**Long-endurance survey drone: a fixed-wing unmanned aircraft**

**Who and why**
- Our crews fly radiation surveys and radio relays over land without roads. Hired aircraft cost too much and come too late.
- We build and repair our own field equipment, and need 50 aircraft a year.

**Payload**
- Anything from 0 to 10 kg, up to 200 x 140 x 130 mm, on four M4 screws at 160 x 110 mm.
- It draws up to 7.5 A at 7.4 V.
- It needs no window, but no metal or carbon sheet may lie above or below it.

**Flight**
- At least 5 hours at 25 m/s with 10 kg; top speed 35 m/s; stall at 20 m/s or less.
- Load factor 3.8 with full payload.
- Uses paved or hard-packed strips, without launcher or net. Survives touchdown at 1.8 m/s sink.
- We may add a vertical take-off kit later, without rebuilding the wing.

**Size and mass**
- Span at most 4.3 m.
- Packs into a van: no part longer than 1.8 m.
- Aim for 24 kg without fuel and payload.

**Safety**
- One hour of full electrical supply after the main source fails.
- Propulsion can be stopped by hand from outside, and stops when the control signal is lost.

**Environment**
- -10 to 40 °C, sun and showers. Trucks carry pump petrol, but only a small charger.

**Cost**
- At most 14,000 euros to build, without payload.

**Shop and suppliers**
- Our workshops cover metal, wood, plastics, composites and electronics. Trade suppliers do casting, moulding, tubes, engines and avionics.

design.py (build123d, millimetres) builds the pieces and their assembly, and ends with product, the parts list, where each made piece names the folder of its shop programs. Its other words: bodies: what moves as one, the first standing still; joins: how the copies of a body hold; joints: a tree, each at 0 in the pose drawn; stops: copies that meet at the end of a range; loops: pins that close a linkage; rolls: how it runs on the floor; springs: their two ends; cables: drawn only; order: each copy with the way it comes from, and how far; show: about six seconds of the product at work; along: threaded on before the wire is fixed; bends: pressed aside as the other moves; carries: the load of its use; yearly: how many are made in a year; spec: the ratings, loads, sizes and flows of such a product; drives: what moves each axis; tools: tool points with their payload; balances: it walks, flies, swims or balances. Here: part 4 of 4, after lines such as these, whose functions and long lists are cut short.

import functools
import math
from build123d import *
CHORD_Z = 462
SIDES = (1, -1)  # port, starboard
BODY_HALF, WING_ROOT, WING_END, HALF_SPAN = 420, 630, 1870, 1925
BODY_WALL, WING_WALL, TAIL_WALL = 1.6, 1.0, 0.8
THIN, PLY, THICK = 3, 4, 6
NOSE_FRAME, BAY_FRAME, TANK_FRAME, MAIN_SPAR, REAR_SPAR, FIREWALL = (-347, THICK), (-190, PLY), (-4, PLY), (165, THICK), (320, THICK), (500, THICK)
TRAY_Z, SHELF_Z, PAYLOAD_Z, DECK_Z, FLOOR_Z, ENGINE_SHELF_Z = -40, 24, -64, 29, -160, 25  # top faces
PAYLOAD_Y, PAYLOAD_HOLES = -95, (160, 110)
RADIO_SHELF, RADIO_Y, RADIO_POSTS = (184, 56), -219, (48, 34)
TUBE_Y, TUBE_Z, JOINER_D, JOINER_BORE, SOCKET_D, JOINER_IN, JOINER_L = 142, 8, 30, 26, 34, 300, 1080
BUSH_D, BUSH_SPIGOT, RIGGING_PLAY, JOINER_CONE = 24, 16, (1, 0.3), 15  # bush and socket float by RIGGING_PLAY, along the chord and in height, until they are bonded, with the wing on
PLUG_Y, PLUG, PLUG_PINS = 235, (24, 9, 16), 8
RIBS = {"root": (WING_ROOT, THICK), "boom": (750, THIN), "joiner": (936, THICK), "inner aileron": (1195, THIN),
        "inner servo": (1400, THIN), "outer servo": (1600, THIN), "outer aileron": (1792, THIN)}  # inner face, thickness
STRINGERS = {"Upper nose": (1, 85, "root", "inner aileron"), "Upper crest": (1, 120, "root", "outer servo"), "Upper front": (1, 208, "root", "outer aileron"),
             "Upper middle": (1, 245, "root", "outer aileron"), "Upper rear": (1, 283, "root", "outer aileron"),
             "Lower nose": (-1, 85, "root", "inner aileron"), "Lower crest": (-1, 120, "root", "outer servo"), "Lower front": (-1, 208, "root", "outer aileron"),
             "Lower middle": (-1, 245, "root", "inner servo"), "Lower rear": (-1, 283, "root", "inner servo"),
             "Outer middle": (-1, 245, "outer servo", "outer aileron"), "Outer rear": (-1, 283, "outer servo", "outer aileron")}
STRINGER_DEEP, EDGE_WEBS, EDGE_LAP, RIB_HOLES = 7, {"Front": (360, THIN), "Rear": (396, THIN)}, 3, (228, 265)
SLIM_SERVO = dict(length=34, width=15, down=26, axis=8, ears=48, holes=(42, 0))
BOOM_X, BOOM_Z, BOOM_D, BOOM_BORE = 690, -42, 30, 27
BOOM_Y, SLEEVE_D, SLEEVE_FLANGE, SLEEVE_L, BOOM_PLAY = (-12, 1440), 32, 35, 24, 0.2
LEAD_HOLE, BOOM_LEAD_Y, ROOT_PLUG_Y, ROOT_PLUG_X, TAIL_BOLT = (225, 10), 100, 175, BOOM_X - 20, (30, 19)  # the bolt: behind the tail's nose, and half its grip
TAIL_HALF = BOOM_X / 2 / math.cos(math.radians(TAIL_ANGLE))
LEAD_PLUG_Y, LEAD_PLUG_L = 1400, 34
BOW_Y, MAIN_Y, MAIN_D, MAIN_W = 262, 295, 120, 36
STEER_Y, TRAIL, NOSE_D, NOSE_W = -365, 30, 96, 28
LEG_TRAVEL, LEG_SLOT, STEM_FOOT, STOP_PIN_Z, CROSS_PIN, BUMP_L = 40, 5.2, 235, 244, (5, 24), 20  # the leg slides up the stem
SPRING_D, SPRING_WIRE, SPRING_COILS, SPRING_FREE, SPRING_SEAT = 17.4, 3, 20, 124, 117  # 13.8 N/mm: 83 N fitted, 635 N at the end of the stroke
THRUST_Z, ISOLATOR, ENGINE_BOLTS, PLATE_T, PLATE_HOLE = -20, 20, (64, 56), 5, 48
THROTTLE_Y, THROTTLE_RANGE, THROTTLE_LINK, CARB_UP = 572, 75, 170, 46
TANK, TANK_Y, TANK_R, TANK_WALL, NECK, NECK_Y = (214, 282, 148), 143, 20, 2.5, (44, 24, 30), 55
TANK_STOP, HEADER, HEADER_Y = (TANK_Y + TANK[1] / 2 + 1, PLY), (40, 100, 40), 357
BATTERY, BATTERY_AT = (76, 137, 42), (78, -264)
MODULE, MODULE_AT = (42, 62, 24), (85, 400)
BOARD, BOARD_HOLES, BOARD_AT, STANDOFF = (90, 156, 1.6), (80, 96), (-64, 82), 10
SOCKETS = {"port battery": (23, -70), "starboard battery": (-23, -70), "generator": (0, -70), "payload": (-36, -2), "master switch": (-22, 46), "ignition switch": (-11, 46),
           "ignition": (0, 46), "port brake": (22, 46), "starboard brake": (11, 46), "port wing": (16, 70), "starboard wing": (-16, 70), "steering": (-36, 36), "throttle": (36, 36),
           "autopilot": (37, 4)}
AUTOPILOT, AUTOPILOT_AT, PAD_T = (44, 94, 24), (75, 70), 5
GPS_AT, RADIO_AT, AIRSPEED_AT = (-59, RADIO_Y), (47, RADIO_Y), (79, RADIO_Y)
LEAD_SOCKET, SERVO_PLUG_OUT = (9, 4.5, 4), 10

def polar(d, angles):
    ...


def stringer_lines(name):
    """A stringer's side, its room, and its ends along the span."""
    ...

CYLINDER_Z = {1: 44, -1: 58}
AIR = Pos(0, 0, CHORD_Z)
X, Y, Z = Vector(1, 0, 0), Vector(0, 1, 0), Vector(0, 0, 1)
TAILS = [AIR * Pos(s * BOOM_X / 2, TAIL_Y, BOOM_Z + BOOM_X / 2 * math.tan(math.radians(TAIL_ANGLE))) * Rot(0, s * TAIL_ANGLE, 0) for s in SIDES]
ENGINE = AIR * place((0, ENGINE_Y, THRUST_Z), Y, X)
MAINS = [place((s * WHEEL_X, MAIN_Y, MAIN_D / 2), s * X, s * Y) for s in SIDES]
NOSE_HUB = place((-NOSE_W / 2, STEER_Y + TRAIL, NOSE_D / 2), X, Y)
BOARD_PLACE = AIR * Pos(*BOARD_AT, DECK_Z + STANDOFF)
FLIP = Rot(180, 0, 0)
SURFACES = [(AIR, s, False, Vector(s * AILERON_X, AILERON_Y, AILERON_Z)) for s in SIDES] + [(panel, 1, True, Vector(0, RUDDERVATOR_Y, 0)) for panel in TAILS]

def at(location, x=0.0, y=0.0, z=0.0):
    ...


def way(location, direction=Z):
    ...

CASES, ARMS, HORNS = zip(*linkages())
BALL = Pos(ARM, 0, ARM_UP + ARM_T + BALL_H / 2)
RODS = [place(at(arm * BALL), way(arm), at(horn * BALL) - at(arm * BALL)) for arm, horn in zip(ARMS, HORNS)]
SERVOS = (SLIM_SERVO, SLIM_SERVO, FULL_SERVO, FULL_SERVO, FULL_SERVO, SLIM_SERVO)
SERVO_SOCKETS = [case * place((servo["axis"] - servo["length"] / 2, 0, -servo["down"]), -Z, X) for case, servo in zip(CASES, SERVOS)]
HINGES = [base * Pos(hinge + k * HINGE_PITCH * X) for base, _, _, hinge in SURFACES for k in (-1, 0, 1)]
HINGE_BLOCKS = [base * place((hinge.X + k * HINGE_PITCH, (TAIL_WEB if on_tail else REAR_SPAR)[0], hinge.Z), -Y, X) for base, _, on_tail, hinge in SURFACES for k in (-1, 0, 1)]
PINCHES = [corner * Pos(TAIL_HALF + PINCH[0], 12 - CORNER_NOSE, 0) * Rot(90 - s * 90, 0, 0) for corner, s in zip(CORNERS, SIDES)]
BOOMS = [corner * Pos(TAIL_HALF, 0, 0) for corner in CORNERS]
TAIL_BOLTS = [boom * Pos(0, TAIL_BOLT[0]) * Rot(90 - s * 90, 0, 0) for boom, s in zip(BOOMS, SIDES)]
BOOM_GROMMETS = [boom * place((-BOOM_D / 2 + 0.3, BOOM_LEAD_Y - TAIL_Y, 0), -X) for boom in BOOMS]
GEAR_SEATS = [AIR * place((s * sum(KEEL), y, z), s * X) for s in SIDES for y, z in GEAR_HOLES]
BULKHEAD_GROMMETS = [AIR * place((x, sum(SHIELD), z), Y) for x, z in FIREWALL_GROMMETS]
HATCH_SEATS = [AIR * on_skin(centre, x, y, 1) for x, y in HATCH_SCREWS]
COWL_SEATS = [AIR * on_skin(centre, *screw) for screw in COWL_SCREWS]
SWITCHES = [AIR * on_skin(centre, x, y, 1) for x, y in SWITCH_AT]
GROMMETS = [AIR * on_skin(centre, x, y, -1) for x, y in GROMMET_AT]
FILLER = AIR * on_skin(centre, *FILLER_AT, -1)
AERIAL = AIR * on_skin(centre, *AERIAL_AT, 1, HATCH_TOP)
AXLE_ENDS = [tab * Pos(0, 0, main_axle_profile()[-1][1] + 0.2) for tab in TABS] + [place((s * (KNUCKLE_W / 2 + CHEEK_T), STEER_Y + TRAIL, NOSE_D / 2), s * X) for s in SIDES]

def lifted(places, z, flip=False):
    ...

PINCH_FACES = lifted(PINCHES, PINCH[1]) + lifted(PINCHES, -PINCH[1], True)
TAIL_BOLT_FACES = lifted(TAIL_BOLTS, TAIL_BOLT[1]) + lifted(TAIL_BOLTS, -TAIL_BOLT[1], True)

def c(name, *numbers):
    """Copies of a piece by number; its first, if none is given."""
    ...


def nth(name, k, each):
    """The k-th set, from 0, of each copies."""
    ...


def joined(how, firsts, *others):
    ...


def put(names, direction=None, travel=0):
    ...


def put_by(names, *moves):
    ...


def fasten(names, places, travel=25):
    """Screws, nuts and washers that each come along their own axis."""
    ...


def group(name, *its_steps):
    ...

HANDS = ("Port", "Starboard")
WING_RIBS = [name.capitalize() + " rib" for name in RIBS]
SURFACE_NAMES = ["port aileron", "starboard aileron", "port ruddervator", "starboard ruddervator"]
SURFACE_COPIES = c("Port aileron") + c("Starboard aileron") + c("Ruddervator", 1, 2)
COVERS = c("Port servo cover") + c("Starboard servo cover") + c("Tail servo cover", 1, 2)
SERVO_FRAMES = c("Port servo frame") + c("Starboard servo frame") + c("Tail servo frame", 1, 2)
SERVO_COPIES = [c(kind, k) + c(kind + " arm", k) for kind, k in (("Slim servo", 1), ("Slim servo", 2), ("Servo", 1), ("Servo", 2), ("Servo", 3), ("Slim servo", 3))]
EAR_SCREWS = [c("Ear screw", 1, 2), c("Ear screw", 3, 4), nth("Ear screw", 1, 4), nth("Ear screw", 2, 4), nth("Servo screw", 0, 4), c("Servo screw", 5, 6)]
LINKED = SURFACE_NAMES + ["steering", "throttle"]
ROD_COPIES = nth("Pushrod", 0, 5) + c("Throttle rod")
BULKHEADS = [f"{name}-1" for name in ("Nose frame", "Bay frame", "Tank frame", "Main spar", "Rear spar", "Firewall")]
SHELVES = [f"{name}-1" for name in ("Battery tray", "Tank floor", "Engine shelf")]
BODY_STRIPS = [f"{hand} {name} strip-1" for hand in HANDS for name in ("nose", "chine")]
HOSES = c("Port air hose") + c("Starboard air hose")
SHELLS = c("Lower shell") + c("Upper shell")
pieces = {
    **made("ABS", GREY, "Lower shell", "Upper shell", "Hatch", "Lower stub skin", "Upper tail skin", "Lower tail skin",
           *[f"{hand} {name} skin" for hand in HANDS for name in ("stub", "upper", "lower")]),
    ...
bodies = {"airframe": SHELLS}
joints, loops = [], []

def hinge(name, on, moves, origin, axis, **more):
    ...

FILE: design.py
for k, (name, (base, _, on_tail, middle)) in enumerate(zip(SURFACE_NAMES, SURFACES)):
    bodies[name] = [SURFACE_COPIES[k], *nth("Hinge tongue", k, 3), *c("Link ball", 2 * k + 2), *c("Horn screw", k + 1), *c("Horn nut", k + 1)]
    hinge(name, "airframe", name, at(base, *middle), way(base, X), range=[-30, 30] if on_tail else [-20, 25])
bodies["steering"] = c("Stem") + c("Bump ring") + c("Cross pin") + c("Leg spring") + c("Steering arm") + c("Arm screw") + c("Link ball", 10) + c("Horn screw", 5)
bodies["throttle"] = c("Throttle lever") + c("Link ball", 12) + c("Ball screw", 7)
bodies["nose fork"] = (c("Nose leg") + c("Spring seat") + c("Knuckle") + c("Cheek", 1, 2) + c("Crown bolt") + c("Fork bolt", 1, 2) + nth("Fork washer", 0, 4) + c("Fork nut", 1, 2, 3) + c("Nose axle") + c("Shim", 1, 2)
                       + c("Inner ring", 5, 6) + c("Spacer", 3) + c("Wheel washer", 3, 4) + c("Wheel screw", 3, 4))
bodies["nose wheel"] = c("Nose hub") + c("Nose tyre") + c("Outer ring", 5, 6)
bodies["propeller"] = c("Crankshaft") + c("Propeller") + c("Propeller washer") + nth("Propeller screw", 0, 4)
hinge("steering", "airframe", "steering", at(HORNS[4]), Z, range=[-30, 30])
hinge("throttle", "airframe", "throttle", at(HORNS[5]), Z, range=[0, THROTTLE_RANGE])
hinge("propeller", "airframe", "propeller", at(ENGINE), Y)
joints.append({"name": "nose spring", "type": "slide", "on": "steering", "moves": "nose fork", "at": [0, STEER_Y, STOP_PIN_Z], "axis": [0, 0, 1], "range": [0, LEG_TRAVEL]})
hinge("nose wheel", "nose fork", "nose wheel", at(NOSE_HUB), X)
for k, name in enumerate(("port wheel", "starboard wheel")):
    bodies[name] = c("Main hub", k + 1) + c("Main tyre", k + 1) + c("Brake disc", k + 1) + nth("Disc screw", k, 3) + nth("Outer ring", k, 2)
    hinge(name, "airframe", name, at(MAINS[k]), X)
for k, name in enumerate(LINKED):
    bodies[name + " servo"] = [SERVO_COPIES[k][1], *c("Link ball", 2 * k + 1), *c("Ball screw", k + 1)]
    bodies[name + " link"] = nth("Link eye", k, 2) + nth("Rod nut", k, 2) + [ROD_COPIES[k]]
    hinge(name + " servo", "airframe", name + " servo", at(ARMS[k]), way(ARMS[k]))
    hinge(name + " link", name + " servo", name + " link", at(RODS[k]), way(ARMS[k]))
    loops.append({"between": [name + " link", name], "at": list(at(HORNS[k] * BALL)), "axis": list(way(ARMS[k]))})

# Screws in tapped metal and the bearings' outer rings are set with medium thread locker, which is not listed
joins = [
    *joined("glue", c("Nose web"), c("Nose frame"), c("Bay frame"), c("Lower shell")), *joined("glue", c("Firewall"), c("Heat shield"), c("Blast tube", 1, 2), nth("Mount nut", 0, 4)),
    *joined("glue", c("Steering nut plate"), c("Battery tray")), *joined("glue", c("Throttle nut plate") + c("Rear spar"), c("Engine shelf")), *joined("glue", c("Tank stop"), c("Tank floor")),
    *joined("glue", c("Keel", 1, 2), BULKHEADS, SHELVES, c("Socket tube")), *joined("glue", SHELLS, BULKHEADS, c("Trim frame"), c("Keel", 1, 2), c("Body rib", 1, 2), c("Pitot block"), BODY_STRIPS),
    *joined("glue", c("Body rib", 1, 2) + c("Stub rib", 1, 2), c("Main spar"), c("Rear spar"), c("Socket tube")), *joined("glue", c("Trim frame"), c("Stud nut", 1, 2)),
    *joined("glue", c("Trim stay", 1, 2), c("Trim frame"), c("Nose frame")),
    *joined("glue", c("Lower shell"), c("Upper shell"), c("Port duct"), c("Starboard duct"), c("Anchor nut", 15, 16)), *joined("glue", c("Bay frame"), c("Port duct"), c("Starboard duct")),
    *joined("glue", c("Upper shell"), c("Anchor nut", *range(1, 15))), *joined("glue", c("Payload floor"), nth("Anchor nut", 4, 4)),
    *[join for k in range(4) for join in joined("glue", c("Ledge", k + 1), c("Keel", k % 2 + 1), nth("Ledge nut", k, 2))],
    *joined("glue", c("Pitot mount"), c("Pitot block"), c("Pitot tube")),
    *joined("glue", c("Radio shelf"), c("Satellite receiver"), c("Radio"), c("Airspeed sensor")), *joined("glue", c("Damping pad"), c("Deck"), c("Autopilot")),
    *joined("press", c("Steering block"), c("Steering bush", 1, 2), c("Stop pin")), *joined("press", c("Stem"), c("Cross pin"), c("Bump ring")),
    *joined("press", c("Stopper"), c("Tank"), c("Clunk")), *joined("tie", c("Tank strap", 1, 2), c("Tank"), c("Tank floor")), *joined("tie", c("Header strap"), c("Header tank"), c("Engine shelf")),
    *joined("press", c("Nose hub"), c("Nose tyre"), c("Outer ring", 5, 6)),
    *[[case, f"Servo plug-{k + 1}", "press"] for k, (case, _) in enumerate(SERVO_COPIES)],
]


def stringers_of(k, side):
    return [f"{name} stringer-{k + 1}" for name in STRINGERS if STRINGERS[name][0] == side]


for k, hand in enumerate(HANDS):
    one = lambda name: c(name, k + 1)
    stub_skins, wing_skins, tail_skins = c(f"{hand} stub skin") + one("Lower stub skin"), c(f"{hand} upper skin") + c(f"{hand} lower skin"), one("Upper tail skin") + one("Lower tail skin")
    ribs, spars, webs = [one(name)[0] for name in WING_RIBS], one("Wing main spar") + one("Wing rear spar"), one("Front edge web") + one("Rear edge web")
    tail_ribs = nth("Tail end rib", k, 2) + nth("Tail rib", k, 2)
    for n, side in enumerate(SIDES):
        joins += [*joined("glue", [stub_skins[n]], nth("Stub stringer", 2 * k + n, 5)), *joined("glue", [wing_skins[n]], stringers_of(k, side)), *joined("glue", [tail_skins[n]], nth("Tail stringer", 2 * k + n, 6))]
    for name in STRINGERS:
        start, end = stringer_lines(name)[2:]
        joins += joined("glue", one(f"{name} stringer"), [rib for rib, station in zip(ribs, RIBS.values()) if start <= station[0] < end])
    joins += [
        *[[*skins, "glue"] for skins in (stub_skins, wing_skins, tail_skins)],
        *joined("glue", stub_skins, one("Body rib"), one("Stub rib"), one("Stub strip"), c("Main spar"), c("Rear spar")), *joined("glue", one("Stub rib"), one("Lock bush"), one("Wing socket")),
        *joined("glue", ribs, spars), *joined("glue", ribs[:2], one("Wing front spar")), *joined("glue", ribs[1:3], webs), *joined("glue", one("Joiner"), ribs[:5], one("Joiner cone")),
        *joined("glue", ribs[:1], one("Wing pin"), one("Wing plug")),
        *joined("glue", wing_skins, ribs, spars, webs, c(f"{hand} tip"), c(f"{hand} inner strip"), c(f"{hand} outer strip")), *joined("glue", wing_skins[1:], SERVO_FRAMES[k:k + 1]),
        *joined("glue", one("Wing rear spar"), nth("Hinge fork", k, 3), nth("Hinge block", k, 3)), *joined("glue", one("Tail web"), nth("Hinge fork", k + 2, 3), nth("Hinge block", k + 2, 3)),
        *[[block, fork, "glue"] for n in (k, k + 2) for block, fork in zip(nth("Hinge block", n, 3), nth("Hinge fork", n, 3))],
        *joined("glue", SURFACE_COPIES[k:k + 1], nth("Hinge tongue", k, 3)), *joined("glue", one("Ruddervator"), nth("Hinge tongue", k + 2, 3)),
        *joined("glue", one("Boom"), nth("Boom sleeve", k, 2), c(f"{hand} fairing")), *joined("clamp", one("Tail corner"), one("Boom")),
        *[[sleeve, cap, "glue"] for sleeve, cap in zip(nth("Boom sleeve", k, 2), nth("Saddle cap", k, 2))],
        *joined("glue", tail_ribs, one("Tail web"), one("Tail spar"), tail_skins), *joined("glue", one("Tail web") + one("Tail strip"), tail_skins), *joined("glue", tail_skins[1:], one("Tail servo frame")),
        *joined("glue", one("Tail corner") + c("Tail apex"), tail_skins, one("Tail spar")),
        *joined("press", one("Main hub"), one("Main tyre"), nth("Outer ring", k, 2)), *joined("glue", c("Bow"), c("Gear pad", k + 1, k + 3)),
        *joined("clamp", nth("Hose clip", k, 2), [HOSES[k]]), *joined("press", [HOSES[k]], c(f"{hand} duct"), one("Blast tube")),
        *joined("tie", one("Battery strap"), one("Battery"), c("Battery tray")), *joined("tie", one("Module strap"), c(("Ignition unit", "Regulator")[k]), c("Engine shelf")),
    ]


def link_steps(k):
    rod = way(RODS[k], X)
    return [group(f"{LINKED[k]} link", put([ROD_COPIES[k]]), put(c("Rod nut", 2 * k + 1), -rod, 15), put(c("Rod nut", 2 * k + 2), rod, 15),
                  put(c("Link eye", 2 * k + 1) + c("Link ball", 2 * k + 1), -rod, 15), put(c("Link eye", 2 * k + 2) + c("Link ball", 2 * k + 2), rod, 15))]


def surface_steps(k):
    """Hinges a surface, then fits its servo on the cover, and the link."""
    name, up, out = SURFACE_NAMES[k], way(SURFACES[k][0]), way(ARMS[k])
    return [group(name, put([SURFACE_COPIES[k]]), *[put([fork, tongue], -Y, 50) for fork, tongue in zip(nth("Hinge fork", k, 3), nth("Hinge tongue", k, 3))]), put(["@" + name], Y, 140),
            group(name + " cover", put([COVERS[k]]), put(SERVO_COPIES[k], up, 60), put(EAR_SCREWS[k], out, 15), put(c("Servo plug", k + 1), -out, 10)), put([f"@{name} cover"], -up, 60), put(nth("Cover screw", k, 4), -up, 20),
            *link_steps(k), put([f"@{name} link"], out, 15), put(c("Ball screw", k + 1) + c("Horn screw", k + 1), out, 20), put(c("Horn nut", k + 1), -out, 10)]


def wheel_steps(k, hub_copy, tyre, out):
    return [put(hub_copy), put(tyre, out, 45), put(c("Inner ring", 2 * k + 1) + c("Outer ring", 2 * k + 1), -out, 25), put(c("Spacer", k + 1), out, 30), put(c("Inner ring", 2 * k + 2) + c("Outer ring", 2 * k + 2), out, 15)]


def main_gear_steps(k):
    one, out = lambda name: c(name, k + 1), SIDES[k] * X
    return [put(one("Main axle"), out, 15), put(one("Axle washer"), -out, 10), put(one("Axle screw"), -out, 20), put(one("Brake coil"), out, 50), put(nth("Coil screw", k, 3), -out, 20),
            group(f"wheel {k + 1}", *wheel_steps(k, one("Main hub"), one("Main tyre"), out), put(one("Brake disc"), -out, 15), put(nth("Disc screw", k, 3), -out, 20)),
            put([f"@wheel {k + 1}"], out, 45), put(one("Wheel washer"), out, 10), put(one("Wheel screw"), out, 15)]


def wing_steps(k):
    """The wing is built and slid on; then its lock and socket are bonded in the stub, which is closed last."""
    one, hand, out = lambda name: c(name, k + 1), HANDS[k], SIDES[k] * X
    saddle = lambda n, spar, back: group(f"{hand} {spar}", put(one(spar)), put(c("Saddle", n + 1), -back, 20), put(nth("Saddle washer", n, 2), back, 10), put(nth("Saddle screw", n, 2), back, 20))
    return [group(f"{hand} wing", group(f"{hand} root", put(one("Root rib")), put(one("Wing pin"), out, 40), put(one("Wing plug"), out, 20)), put([f"@{hand} root"]), put(one("Wing main spar"), -Z, 80),
                  saddle(2 * k, "Wing front spar", -Y), put([f"@{hand} Wing front spar"], -Z, 80), saddle(2 * k + 1, "Wing rear spar", Y), put([f"@{hand} Wing rear spar"], -Z, 80),
                  put([one(name)[0] for name in WING_RIBS[1:]], Z, 80), put(one("Front edge web") + one("Rear edge web"), -Z, 40), put(nth("Hinge block", k, 3), -Y, 15),
                  put(one("Joiner"), -out, JOINER_L - JOINER_IN + 20), put(one("Joiner cone"), -out, 20), put(stringers_of(k, 1), Z, 20), put(stringers_of(k, -1), -Z, 20),
                  group(f"{hand} underside", put(c(f"{hand} lower skin")), put([SERVO_FRAMES[k]], Z, 30), put(c(f"{hand} inner strip") + c(f"{hand} outer strip"), Z, 30)), put([f"@{hand} underside"], -Z, 80),
                  put(c(f"{hand} tip"), Z, 60), put(c(f"{hand} upper skin"), Z, 80), *surface_steps(k)),
            put([f"@{hand} wing"], out, JOINER_IN + JOINER_CONE + 20), put(one("Lock bush") + one("Wing socket"), -out, 35),
            group(f"{hand} stub top", put(c(f"{hand} stub skin")), put(nth("Stub stringer", 2 * k, 5), -Z, 20)), put([f"@{hand} stub top"], Z, 80), put(one("Lock screw"), Z, 45),
            group(f"{hand} boom", put(c(f"{hand} fairing")), put(nth("Saddle cap", k, 2), Z, 50), put(nth("Boom sleeve", k, 2), Z, 50), put(one("Boom"), Y, 480),
                  put_by(one("Boom grommet"), 5 * way(BOOM_GROMMETS[k]), 40 * Z), put(c("Lead plug", k + 3), Z, 40), put(one("Lead plug"), Y, 70)),
            put([f"@{hand} boom"], -Z, 60), put(nth("Cap screw", k, 4), -Z, 35)]


def tail_steps(k):
    one, hand, up, span = lambda name: c(name, k + 1), HANDS[k], way(TAILS[k]), way(TAILS[k], SIDES[k] * X)
    return [group(f"{hand} panel", put(one("Tail web")), put(nth("Hinge block", k + 2, 3), -Y, 15), put(nth("Tail end rib", k, 2), up, 40), put(nth("Tail rib", k, 2), up, 40), put(one("Tail spar"), span, 760),
                  group(f"{hand} panel underside", put(one("Lower tail skin")), put(one("Tail servo frame") + one("Tail strip") + nth("Tail stringer", 2 * k + 1, 6), up, 30)), put([f"@{hand} panel underside"], -up, 50),
                  group(f"{hand} panel top", put(one("Upper tail skin")), put(nth("Tail stringer", 2 * k, 6), -up, 20)), put([f"@{hand} panel top"], up, 50), *surface_steps(k + 2)),
            put([f"@{hand} panel"], span, 70), put(one("Tail corner"), span, 70)]


def keel_steps(k):
    return group(f"keel {k + 1}", put(c("Keel", k + 1)), put(c("Ledge", k + 1, k + 3), -SIDES[k] * X, 15), put(nth("Ledge nut", k, 2) + nth("Ledge nut", k + 2, 2), -Z, 10))


def stub_steps(k):
    return [group(f"stub underside {k + 1}", put(c("Lower stub skin", k + 1)), put(c("Stub strip", k + 1) + nth("Stub stringer", 2 * k + 1, 5), Z, 30)), put([f"@stub underside {k + 1}"], -Z, 80)]


order = [
    keel_steps(0), put(["@keel 1"]), put(c("Main spar"), -Z, 350), keel_steps(1), put(["@keel 2"], Z, 350), put(c("Rear spar") + c("Firewall"), -Z, 350),
    put(c("Heat shield"), Y, 20), put(c("Blast tube", 1, 2), Y, 70), put(nth("Mount nut", 0, 4), -Y, 15), put(nth("Firewall grommet", 0, 5), Y, 15),
    put(c("Gear block", 1, 2), -Z, 150), *fasten(nth("Gear washer", 0, 8), GEAR_SEATS), *fasten(nth("Gear screw", 0, 8), GEAR_SEATS),
    put(c("Tank floor"), -Y, 700), put(c("Tank stop"), Z, 330), put(c("Tank frame"), -Z, 350),
    group("nose frame", put(c("Steering block")), put(c("Steering bush"), -Z, 20), put(c("Steering bush", 2) + c("Stop pin"), Z, 20), put(c("Nose frame"), Y, 20),
          put(nth("Block washer", 0, 4), Y, 10), put(nth("Block screw", 0, 4), Y, 25)), put(["@nose frame"], -Z, 250), put(c("Nose web"), -Z, 120),
    group("battery tray", put(c("Battery tray")), put(c("Steering nut plate"), -Z, 10), put(nth("Shelf pillar", 0, 4), Z, 10), put(nth("Pillar screw", 0, 4), -Z, 15)), put_by(["@battery tray"], 25 * Y, 220 * Z),
    put(c("Bay frame"), -Z, 320),
    group("trim frame", put(c("Trim frame")), put(c("Stud nut", 1, 2), -Y, 15), put(c("Trim stud", 1, 2), Y, 30), put(c("Trim stay", 1, 2), Y, 20)), put(["@trim frame"], -Y, 40),
    group("engine shelf", put(c("Engine shelf")), put(c("Throttle nut plate") + c("Header tank"), -Z, 10), {"put": c("Header strap"), "in_place": "tied"}), put(["@engine shelf"], Z, 200),
    put(c("Body rib", 1, 2) + c("Stub rib", 1, 2), Z, 90), put(c("Socket tube"), X, 2 * WING_ROOT + 20),
    group("lower shell", put(c("Lower shell")), put(c("Port duct") + c("Starboard duct") + c("Pitot block"), Z, 200), *fasten(c("Anchor nut", 15, 16), lifted(COWL_SEATS[2:], 0, True)),
          *fasten(c("Grommet", 1, 2, 3), GROMMETS), *fasten(c("Filler valve"), [FILLER]), *fasten(c("Filler nut"), [FILLER * FLIP])), put(["@lower shell"], -Z, 360),
    put(BODY_STRIPS, Z, 60),
    group("nose leg", put(c("Stem")), put(c("Bump ring"), -Z, 120), put(c("Nose leg"), -Z, 70), put(c("Cross pin"), X, 30), put(c("Leg spring"), -Z, 140), put(c("Spring seat"), -Z, 30),
          put(c("Knuckle"), -Z, 30), put(c("Crown bolt"), -Y, 40), put(c("Fork nut", 3), Y, 15), put(c("Cheek"), X, 10), put(c("Fork washer", 1, 2), X, 10), put(c("Fork bolt", 1, 2), X, 55), put(c("Nose axle"), -X, 20), put(c("Shim"), -X, 45),
          group("nose wheel", *wheel_steps(2, c("Nose hub"), c("Nose tyre"), X)), put(["@nose wheel"], -X, 50), put(c("Shim", 2), -X, 15), put(c("Cheek", 2), -X, 20), put(c("Fork washer", 3, 4), -X, 15), put(c("Fork nut", 1, 2), -X, 15),
          *fasten(c("Wheel washer", 3, 4), AXLE_ENDS[2:]), *fasten(c("Wheel screw", 3, 4), AXLE_ENDS[2:])),
    put(["@nose leg"], -Z, 200), put(c("Steering arm"), Z, 150), put(c("Arm screw"), Y, 25),
    group("steering servo", put(SERVO_COPIES[4]), put(c("Servo plug", 5), -Z, 10)), put(["@steering servo"], Z, 200), put(EAR_SCREWS[4], Z, 20),
    *link_steps(4), put_by(["@steering link"], 2 * Z, 45 * Y, 180 * Z), put(c("Ball screw", 5) + c("Horn screw", 5), Z, 25),
    group("upper shell", put(c("Upper shell")), *fasten(c("Anchor nut", *range(1, 15)), lifted(HATCH_SEATS + COWL_SEATS[:2], 0, True), 12),
          *fasten(c("Switch", 1, 2), lifted(SWITCHES, 0, True)), *fasten(c("Panel nut", 1, 2), SWITCHES)), put(["@upper shell"], Z, 200),
    *stub_steps(0), *stub_steps(1), put(c("Pitot mount"), -Y, 40), put(c("Pitot tube"), -Y, 80),
    # All that follows in the body goes in through the hatchway or from behind, and comes out again the same way
    group("tank", put(c("Tank")), put(c("Stopper"), Z, 40), {"put": c("Clunk"), "in_place": "threaded"}), put_by(["@tank"], -160 * Y, 400 * Z), {"put": c("Tank strap", 1, 2), "in_place": "tied"},
    {"put": HOSES, "in_place": "threaded"}, {"put": nth("Hose clip", 0, 4), "in_place": "opened"},
    put_by(c("Trim weight"), 71 * Y, 40 * Z, (0, 40, 7), (0, 14, 10), 40 * Y, 150 * Z), *[put_by([nut], 62 * Y, 30 * Z, 130 * Y, 150 * Z) for nut in c("Trim nut", 1, 2)],
    *[put_by(c("Battery", k + 1), 66 * Z, 115 * Y, 150 * Z) for k in (0, 1)], {"put": c("Battery strap", 1, 2), "in_place": "tied"},
    group("radio shelf", put(c("Radio shelf")), put(c("Satellite receiver") + c("Radio") + c("Airspeed sensor"), Z, 20)), put(["@radio shelf"], Z, 150), put(nth("Pillar screw", 1, 4), Z, 20),
    group("payload floor", put(c("Payload floor")), put(nth("Anchor nut", 4, 4), -Z, 10)), put_by(["@payload floor"], 2 * Z, -3 * Y, 250 * Z), put(nth("Ledge screw", 0, 4), Z, 25),
    group("deck", put(c("Deck")), put(nth("Standoff", 0, 4) + c("Damping pad"), Z, 20), put(nth("Deck screw", 0, 4), -Z, 15), put(c("Power board") + c("Autopilot"), Z, 20), put(nth("Board screw", 0, 4), Z, 15)),
    put(["@deck"], Z, 150), put(nth("Ledge screw", 1, 4), Z, 25),
    *[put_by(c(name), 0.5 * Z, -s * 45 * X, -35 * Y, 120 * Z) for name, s in (("Ignition unit", 1), ("Regulator", -1))], {"put": c("Module strap", 1, 2), "in_place": "tied"},
    group("throttle servo", put(SERVO_COPIES[5]), put(c("Servo plug", 6), -Z, 10)), put(["@throttle servo"], Z, 150), put(EAR_SCREWS[5], Z, 20),
    group("engine", put(c("Engine plate")), put(c("Engine") + c("Crankshaft") + c("Carburettor") + c("Throttle lever") + c("Silencer", 1, 2) + c("Plug cap", 1, 2), Y, 100), put(nth("Engine screw", 0, 4), -Y, 20),
          put(nth("Isolator", 0, 4), -Y, 15), put(nth("Isolator", 1, 4), Y, 15), put(nth("Mount sleeve", 0, 4), -Y, 40)),
    put(["@engine"], Y, 110), put(nth("Mount washer", 0, 4), Y, 10), put(nth("Mount bolt", 0, 4), Y, 55),
    *link_steps(5), put_by(["@throttle link"], 0.5 * Z, 200 * Y), put(c("Ball screw", 6, 7), Z, 20),
    put(c("Cowl"), Y, 220), *fasten(nth("Cowl screw", 0, 4), COWL_SEATS), put(c("Propeller"), Y, 40), put(c("Propeller washer"), Y, 15), put(nth("Propeller screw", 0, 4), Y, 50),
    group("main gear", put(c("Bow")), *main_gear_steps(0), *main_gear_steps(1), put(c("Gear pad", 1, 2), Z, 10), put(c("Gear pad", 3, 4), -Z, 10)), put(["@main gear"], -Z, 40),
    put(c("Gear clamp", 1, 2), -Z, 10), put(nth("Bow screw", 0, 4), -Z, 40),
    *wing_steps(0), *wing_steps(1),
    group("tail", put(c("Tail apex")), *tail_steps(0), *tail_steps(1)), put(["@tail"], Y, 170),
    *fasten(nth("Tail washer", 0, 4), TAIL_BOLT_FACES, 10), *fasten(c("Tail bolt", 1, 2), TAIL_BOLTS, 50), *fasten(c("Tail nut", 1, 2), lifted(TAIL_BOLTS, 0, True), 15),
    *fasten(nth("Pinch washer", 0, 4), PINCH_FACES, 10), *fasten(c("Pinch screw", 1, 2), PINCHES, 30), *fasten(c("Pinch nut", 1, 2), lifted(PINCHES, 0, True), 15),
    group("hatch", put(c("Hatch")), *fasten(c("Aerial"), [AERIAL]), *fasten(c("Panel nut", 3), lifted([AERIAL], 0, True))), put(["@hatch"], Z, 120), *fasten(nth("Hatch screw", 0, 12), HATCH_SEATS),
]


def air(*points):
    return [at(AIR, *p) for p in points]


def lead(d, finish, leaves, points, arrives):
    """A cable or hose of the airframe, with the directions in which it leaves and arrives."""
    ways = [leaves, *[(p - a).normalized() + (b - p).normalized() for a, p, b in zip(points, points[1:], points[2:])], arrives]
    return {"d": d, "finish": finish, "through": [["airframe", list(p), list(w.normalized())] for p, w in zip(points, ways)]}


def from_board(socket, d, finish, points, arrives):
    return lead(d, finish, Z, [at(BOARD_PLACE, *SOCKETS[socket], BOARD[2] + 6), *points], arrives)


def into_servo(k):
    """The back of the plug in a servo's floor."""
    return at(SERVO_SOCKETS[k], z=SERVO_PLUG_OUT)


def through_firewall(k):
    """From the engine's side."""
    return [at(BULKHEAD_GROMMETS[k], z=4), at(BULKHEAD_GROMMETS[k], z=-FIREWALL[1] - 4)]


def past_the_bay(s, x, z):
    """Forward outside a keel, so that nothing hangs in the payload bay."""
    return [(s * x, TANK_FRAME[0] + 2, z), (s * x, -95, z), (s * x, BAY_FRAME[0] + 2, z)]


def through_grommet(k, inside, outside):
    return [at(GROMMETS[k], z=-inside), at(GROMMETS[k]), at(GROMMETS[k], z=outside)]


# Supply rails
#   sources 7.4 V: two 2S packs of 22 Ah and the generator's regulator (20 A), each by 2 x 2.5 mm2 through its own fuse and ideal diode, so that none feeds another;
#     the generator carries the load in flight, and the packs are balance-charged off the aircraft
#   main 7.4 V, 32 A peak: behind the two master transistors, which are on unless the starboard switch is closed: a broken lead or a bouncing contact leaves the power on
#   5 V, 2 A: step-down converter on the board, behind its own transistor and fuse, for the autopilot and through it the satellite receiver, radio and airspeed sensor
# Loads and their leads; each has its own fuse on the board, so that a short costs one load only
#   aileron servos 3 A and ruddervator servos 4 A, fused at 5 A: own drivers and encoders; main rail and a pulse from the autopilot, by one six-core loom (0.5 mm2) and plug a wing
#   steering servo 4 A, throttle servo 3 A, fused at 5 A: the same, by three-core leads
#   brakes 2 x 0.6 A, fused at 1 A: one transistor with its diode, by twin leads taped to the back of the bow
#   ignition 0.9 A: the port switch and a transistor in series, so the engine stops by hand, by the autopilot or when power is lost; Hall sensor and plugs hang on its unit
#   payload 7.5 A: a socket on the main rail, fused at 10 A
RED, BLACK, ORANGE, HOSE = "red rubber", "black rubber", "orange rubber", "yellow rubber"
MODULE_FRONT, MODULE_BACK, MODULE_Z = MODULE_AT[1] - MODULE[1] / 2, MODULE_AT[1] + MODULE[1] / 2, ENGINE_SHELF_Z + MODULE[2] / 2
PILOT_BACK, PILOT_Z, RADIO_FRONT = AUTOPILOT_AT[1] + AUTOPILOT[1] / 2, DECK_Z + PAD_T + AUTOPILOT[2] / 2, RADIO_Y - 27
NIPPLE_Z, HEADER_END, HEADER_Z = FLOOR_Z + TANK[2] + NECK[1] + 18, HEADER[1] / 2 + 10, ENGINE_SHELF_Z - PLY - HEADER[2] / 2
to_pack = lambda s: [(s * 127, 36, 68), (s * 152, 24, 56), *past_the_bay(s, 162, 36), (s * 152, -214, 30), (s * 127, -226, 26), (s * 110, -226, 18), (s * 104, -226, TRAY_Z + BATTERY[2])]
hatch_slack = [(x, -250 + y, 52 + 4 * n) for n, (x, y) in enumerate(polar(76, range(-90, -675, -45)))]  # lets the hatch be laid beside the body
cables = [
    from_board("port battery", 7, RED, air((-35, 12, 70), (-12, 12, 78), (70, 16, 78), *to_pack(1)), -Z),
    from_board("starboard battery", 7, RED, air((-91, 16, 68), (-108, 30, 74), *to_pack(-1)), -Z),
    from_board("generator", 7, RED, air((-65, 20, 76), (-72, 50, 88), (-92, 120, 86), (-92, 168, 76), (-88, 260, 56), (-85, 330, 40), (-85, MODULE_FRONT, MODULE_Z)), Y),
    from_board("autopilot", 6, BLACK, air((-21, 88, 70), (2, 92, 72), (28, 95, 53), (AUTOPILOT_AT[0] - AUTOPILOT[0] / 2, 95, PILOT_Z)), X),
    from_board("steering", 4, ORANGE, air((-104, 114, 64), (-127, 96, 68), (-165, 50, 30), *past_the_bay(-1, 176, -10), (-160, -218, -48), (-127, -240, -68), (-70, -266, -64), (-32, -286, -72), (-14, -290, -90))
               + [into_servo(4)], Z),
    from_board("throttle", 4, ORANGE, air((-27, 126, 68), (-18, 168, 72), (34, 270, 40), (60, 323, -16), (64, 360, -30), (45, 396, -30), (20, 402, -26)) + [into_servo(5)], Z),
    from_board("ignition", 4, RED, air((-63, 136, 80), (-40, 180, 86), (45, 260, 62), (80, 323, 44), (85, MODULE_FRONT, MODULE_Z)), Y),
    *[lead(4, BLACK, leaves, air(*start, *past_the_bay(1, 172 + 8 * n, 20), (166 + 6 * n, 70, 40), (150 + 4 * n, 118 + 4 * n, 56 + 6 * n), (127, 128 + 4 * n, 56 + 6 * n), (92 - 10 * n, 134 + 4 * n, 50 + 2 * n),
                               (AUTOPILOT_AT[0] + 10 - 10 * n, PILOT_BACK, PILOT_Z)), -Y)
      for n, (leaves, start) in enumerate([(Y, [(AIRSPEED_AT[0], RADIO_Y + 12, 30), (90, -197, 34), (108, -208, 40), (127, -226, 42), (158, -216, 38)]),
                                           (-Y, [(RADIO_AT[0] + 8, RADIO_FRONT, 30), (66, -259, 24), (127, -256, 20), (168, -228, 20)]),
                                           (-Y, [(GPS_AT[0], RADIO_FRONT, 32), (-46, -262, 28), (40, -272, 20), (127, -268, 16), (176, -236, 16)])])],
    lead(3, BLACK, -Y, air((RADIO_AT[0] - 8, RADIO_FRONT, 30), (32, -274, 42), *hatch_slack, (-8, -238, 104)) + [at(AERIAL, z=-9)], way(AERIAL)),
    lead(3, HOSE, Y, air((0, -494, 0), (9, -485, 5), (35, -489, 11), (59, -488, 8), (68, -478, 5), (69, -466, 5), (72, -400, 22), (75, -344, 30), (75, -270, 32), (75, RADIO_Y - 12, 30)), Y),
    lead(3, HOSE, X, air((2.5, -500, 0), (35, -496, 8), (62, -492, 8), (72, -478, 7), (73, -466, 7), (78, -400, 22), (82, -344, 30), (83, -270, 32), (83, RADIO_Y - 12, 30)), Y),
    lead(5, BLACK, way(ENGINE, -X - Y), [at(ENGINE, -19, -19, 89), at(ENGINE, -46, -42, 84), at(ENGINE, -80, -54, 40), *through_firewall(2), *air((-85, MODULE_BACK, MODULE_Z))], -Y),
    lead(4, BLACK, way(ENGINE, X - Y), [at(ENGINE, 19, -19, 89), at(ENGINE, 46, -42, 84), at(ENGINE, 80, -54, 40), *through_firewall(1), *air((85, MODULE_BACK, MODULE_Z))], -Y),
    lead(6, BLACK, -Y, [at(ENGINE, 117, 0, CYLINDER_Z[1] - 22), *air((115, 536, -6), (108, 524, 19)), *through_firewall(3), *air((101, 460, 35), (99, MODULE_BACK, MODULE_Z))], -Y),
    lead(6, BLACK, -Y, [at(ENGINE, -117, 0, CYLINDER_Z[-1] - 22), *air((-115, 546, -8), (-108, 526, 20)), *through_firewall(4), *air((-96, 476, 26), (-60, 468, 30), (30, 466, 33), (63, 455, 36), (71, MODULE_BACK, MODULE_Z))], -Y),
    lead(5, HOSE, Z, air((8, NECK_Y, NIPPLE_Z), (8, 77, 52), (8, 168, 48), (34, 260, 20), (74, 323, 2), (86, 344, 1), (75, HEADER_Y, HEADER_Z), (HEADER_END, HEADER_Y, HEADER_Z)), -X),
    lead(5, HOSE, -X, air((-HEADER_END, HEADER_Y, HEADER_Z), (-77, 370, 3), (-66, 410, 6), (-40, 455, 12), (-26, 482, 28)) + through_firewall(0)[::-1] + air((-28, 550, 30), (-27, 566, 27), (-16, THROTTLE_Y, THRUST_Z + CARB_UP)), X),
    lead(4, HOSE, Z, air((-8, NECK_Y, NIPPLE_Z), (-8, 77, 52), (-8, 168, 48), (-10, 280, 8), (-8, 312, -60), (-2, 334, -120)) + through_grommet(2, 15, 10), way(GROMMETS[2])),
    lead(5, HOSE, Z, air((0, NECK_Y - 8, NIPPLE_Z), (4, 68, 59), (15, 120, 56), (16, 168, 50), (16, 280, 8), (28, 312, -60), (39, 336, -120)) + [at(FILLER, z=-22)], way(FILLER)),
]

for k, s in enumerate(SIDES):
    hand, panel = HANDS[k].lower(), TAILS[k]
    loom, switch, brake = (([(-47, 157, 62), (-30, 185, 60), (60, 215, 36)], [(-75, 136, 78), (-58, 180, 80), (40, 225, 72)], [(-42, 136, 74), (-30, 180, 76), (24, 270, 48)]),
                           ([(-80, 157, 60), (-92, 190, 56)], [(-85, 134, 72), (-82, 180, 70), (-105, 225, 52)], [(-53, 136, 74), (-52, 180, 70), (-62, 270, 35)]))[k]
    down_the_bow = [Vector(s * x, MAIN_Y + y, z) for x, y, z in ((118, 36, 272), (145, 16, 266), (170, 7, 259), (235, 18, 192), (296, 29, 134), (319, 24, 104), (320, 11, 79))]
    # Spare lead lies in a coil in the boom and in waves before each servo and plug, so that booms, tail and covers come off far enough to be unplugged
    coil = [(s * BOOM_X + x, 900 + 15 * n, BOOM_Z + z) for n, (x, z) in enumerate(polar(20, range(0, 2160, 90)))]
    to_tail_servo = [(63, 136, 3), (0, 138, 3), (-38, 136, 3), (-56, 122, 2), (-48, 104, 0)] if s > 0 else [(-63, 112, 1), (-48, 104, 0)]
    root_plug = [(s * ROOT_PLUG_X, ROOT_PLUG_Y + end * LEAD_PLUG_L / 2, BOOM_Z + 4) for end in SIDES]
    cables += [
        from_board(f"{hand} wing", 5, BLACK, air(*loom, (s * 127, 222, 30), (s * 300, 232, 14), (s * 420, PLUG_Y, TUBE_Z), (s * (WING_ROOT - PLUG[2]), PLUG_Y, TUBE_Z)), s * X),
        from_board(("ignition switch", "master switch")[k], 4, RED, air(*switch, (s * 127, 238, 48), (s * 172, 246, 20), (s * 196, 247, 18)) + [at(SWITCHES[k], z=-BODY_WALL - 11)], way(SWITCHES[k])),
        from_board(f"{hand} brake", 4, BLACK, air(*brake, (s * 72, 323, -50), (s * 78, 338, -115)) + through_grommet(k, 14, 10) + down_the_bow, Vector(0, -1, -2)),
        lead(4, ORANGE, s * X, air((s * (WING_ROOT + PLUG[2]), PLUG_Y + 5, TUBE_Z), (s * 751, RIB_HOLES[1], 8), (s * 939, RIB_HOLES[1], 7), (s * 1196, RIB_HOLES[1], 6), (s * 1255, 296, 5), (s * 1325, 205, 6),
                                   (s * 1380, 258, 5), (s * 1402, RIB_HOLES[1], 5), (s * 1444, 268, 1)) + [into_servo(k)], s * X),
        lead(4, ORANGE, s * X, air((s * (WING_ROOT + PLUG[2]), PLUG_Y - 6, TUBE_Z), (s * 690, 214, 10), (s * 724, 226, 10), (s * 706, 256, 6), (s * 674, 240, 2), (s * ROOT_PLUG_X, LEAD_HOLE[0], -18),
                                   (s * ROOT_PLUG_X, 212, -35), root_plug[0]), -Y),
        lead(4, ORANGE, -Y, air(root_plug[1], (s * 668, 125, -33), (s * 668, 108, -31)) + [at(BOOM_GROMMETS[k])]
             + air((s * BOOM_X, BOOM_LEAD_Y + 10, BOOM_Z), (s * BOOM_X, 130, BOOM_Z), (s * BOOM_X, 200, BOOM_Z), (s * BOOM_X, 850, BOOM_Z), (s * BOOM_X, 875, BOOM_Z), *coil, (s * BOOM_X, 1270, BOOM_Z), (s * BOOM_X, 1300, BOOM_Z)) + [at(BOOMS[k], 7, TAIL_BOLT[0])] + air((s * BOOM_X, LEAD_PLUG_Y - LEAD_PLUG_L / 2, BOOM_Z)), Y),
        lead(4, ORANGE, Y, air((s * BOOM_X, LEAD_PLUG_Y + LEAD_PLUG_L / 2, BOOM_Z), (s * BOOM_X, BOOM_Y[1], BOOM_Z))
             + [at(panel, *p) for p in ((s * (TAIL_HALF - 22), 132, 0), (s * 299, 130, 0), (s * 240, 85, 0), (s * 180, 140, 0), (s * 120, 85, 0), *to_tail_servo)] + [into_servo(k + 2)], way(panel, X)),
    ]

product = {
    "name": "Fixed-wing industrial UAV",
    "yearly": 50,
    "balances": True,
    "pieces": pieces, "bodies": bodies, "joins": joins, "joints": joints, "loops": loops, "cables": cables, "order": order,
    "stops": [{"joint": "nose spring", "at": end, "between": ["Cross pin-1", "Nose leg-1"]} for end in (0, LEG_TRAVEL)],
    "bends": [["Bump ring-1", "Nose leg-1"]],
    "springs": [{"copy": "Leg spring-1", "from": ["nose fork", [0, STEER_Y, SPRING_SEAT]], "to": ["steering", [0, STEER_Y, STEM_FOOT]]}],
    "rolls": {"along": [0, -1, 0], "wheels": [["port wheel", "Main tyre-1"], ["starboard wheel", "Main tyre-2"], ["nose wheel", "Nose tyre-1"]]},
    "drives": [*[{"joint": name, "by": SERVO_COPIES[k], **({"rated": 1.0, "peak": 3.1, "speed": 600} if SERVOS[k] is SLIM_SERVO else {"rated": 1.5, "peak": 4.7, "speed": 545})} for k, name in enumerate(LINKED)],
               {"joint": "propeller", "by": ["Engine-1", "Crankshaft-1"], "rated": 5, "peak": 6.4, "speed": 45000}],
    # With 10 kg in the bay and one trim weight, as here, it balances 146 behind the leading edge; each 2 kg less takes one more weight, up to six and 154 with an empty bay.
    # The fuel lies on that point. The neutral point is at 190, and at about 175 when the booms bend at 35 m/s.
    "tools": [{"on": "Payload floor-1", "at": [0, PAYLOAD_Y, CHORD_Z + PAYLOAD_Z], "payload_kg": 10}],
    "carries": [{"on": ["Payload floor-1"], "newtons": 100}],
    "show": [{"move": {"port aileron": 25, "starboard aileron": -20, "port ruddervator": 30, "starboard ruddervator": -30, "steering": 30}, "seconds": 0.8},
             {"move": {"port aileron": -20, "starboard aileron": 25, "port ruddervator": -30, "starboard ruddervator": 30, "steering": -30}, "seconds": 1.0},
             {"move": {"port aileron": 0, "starboard aileron": 0, "port ruddervator": 0, "starboard ruddervator": 0, "steering": 0, "propeller": 540}, "seconds": 1.0},
             {"move": {"throttle": THROTTLE_RANGE, "propeller": 1980, "roll": 300}, "seconds": 1.4, "steady": True},
             {"move": {"port ruddervator": 25, "starboard ruddervator": 25, "propeller": 5040, "roll": 1400}, "seconds": 1.8, "steady": True}],
    "spec": {"size": [2 * HALF_SPAN, None, None], "grams": 24000, "volts": 7.4, "loads": [{"on": "Payload floor-1", "newtons": 375, "way": [0, 0, -1]}],
             "hot": {"Engine-1": 160, "Silencer-1": 250, "Silencer-2": 250}},
}
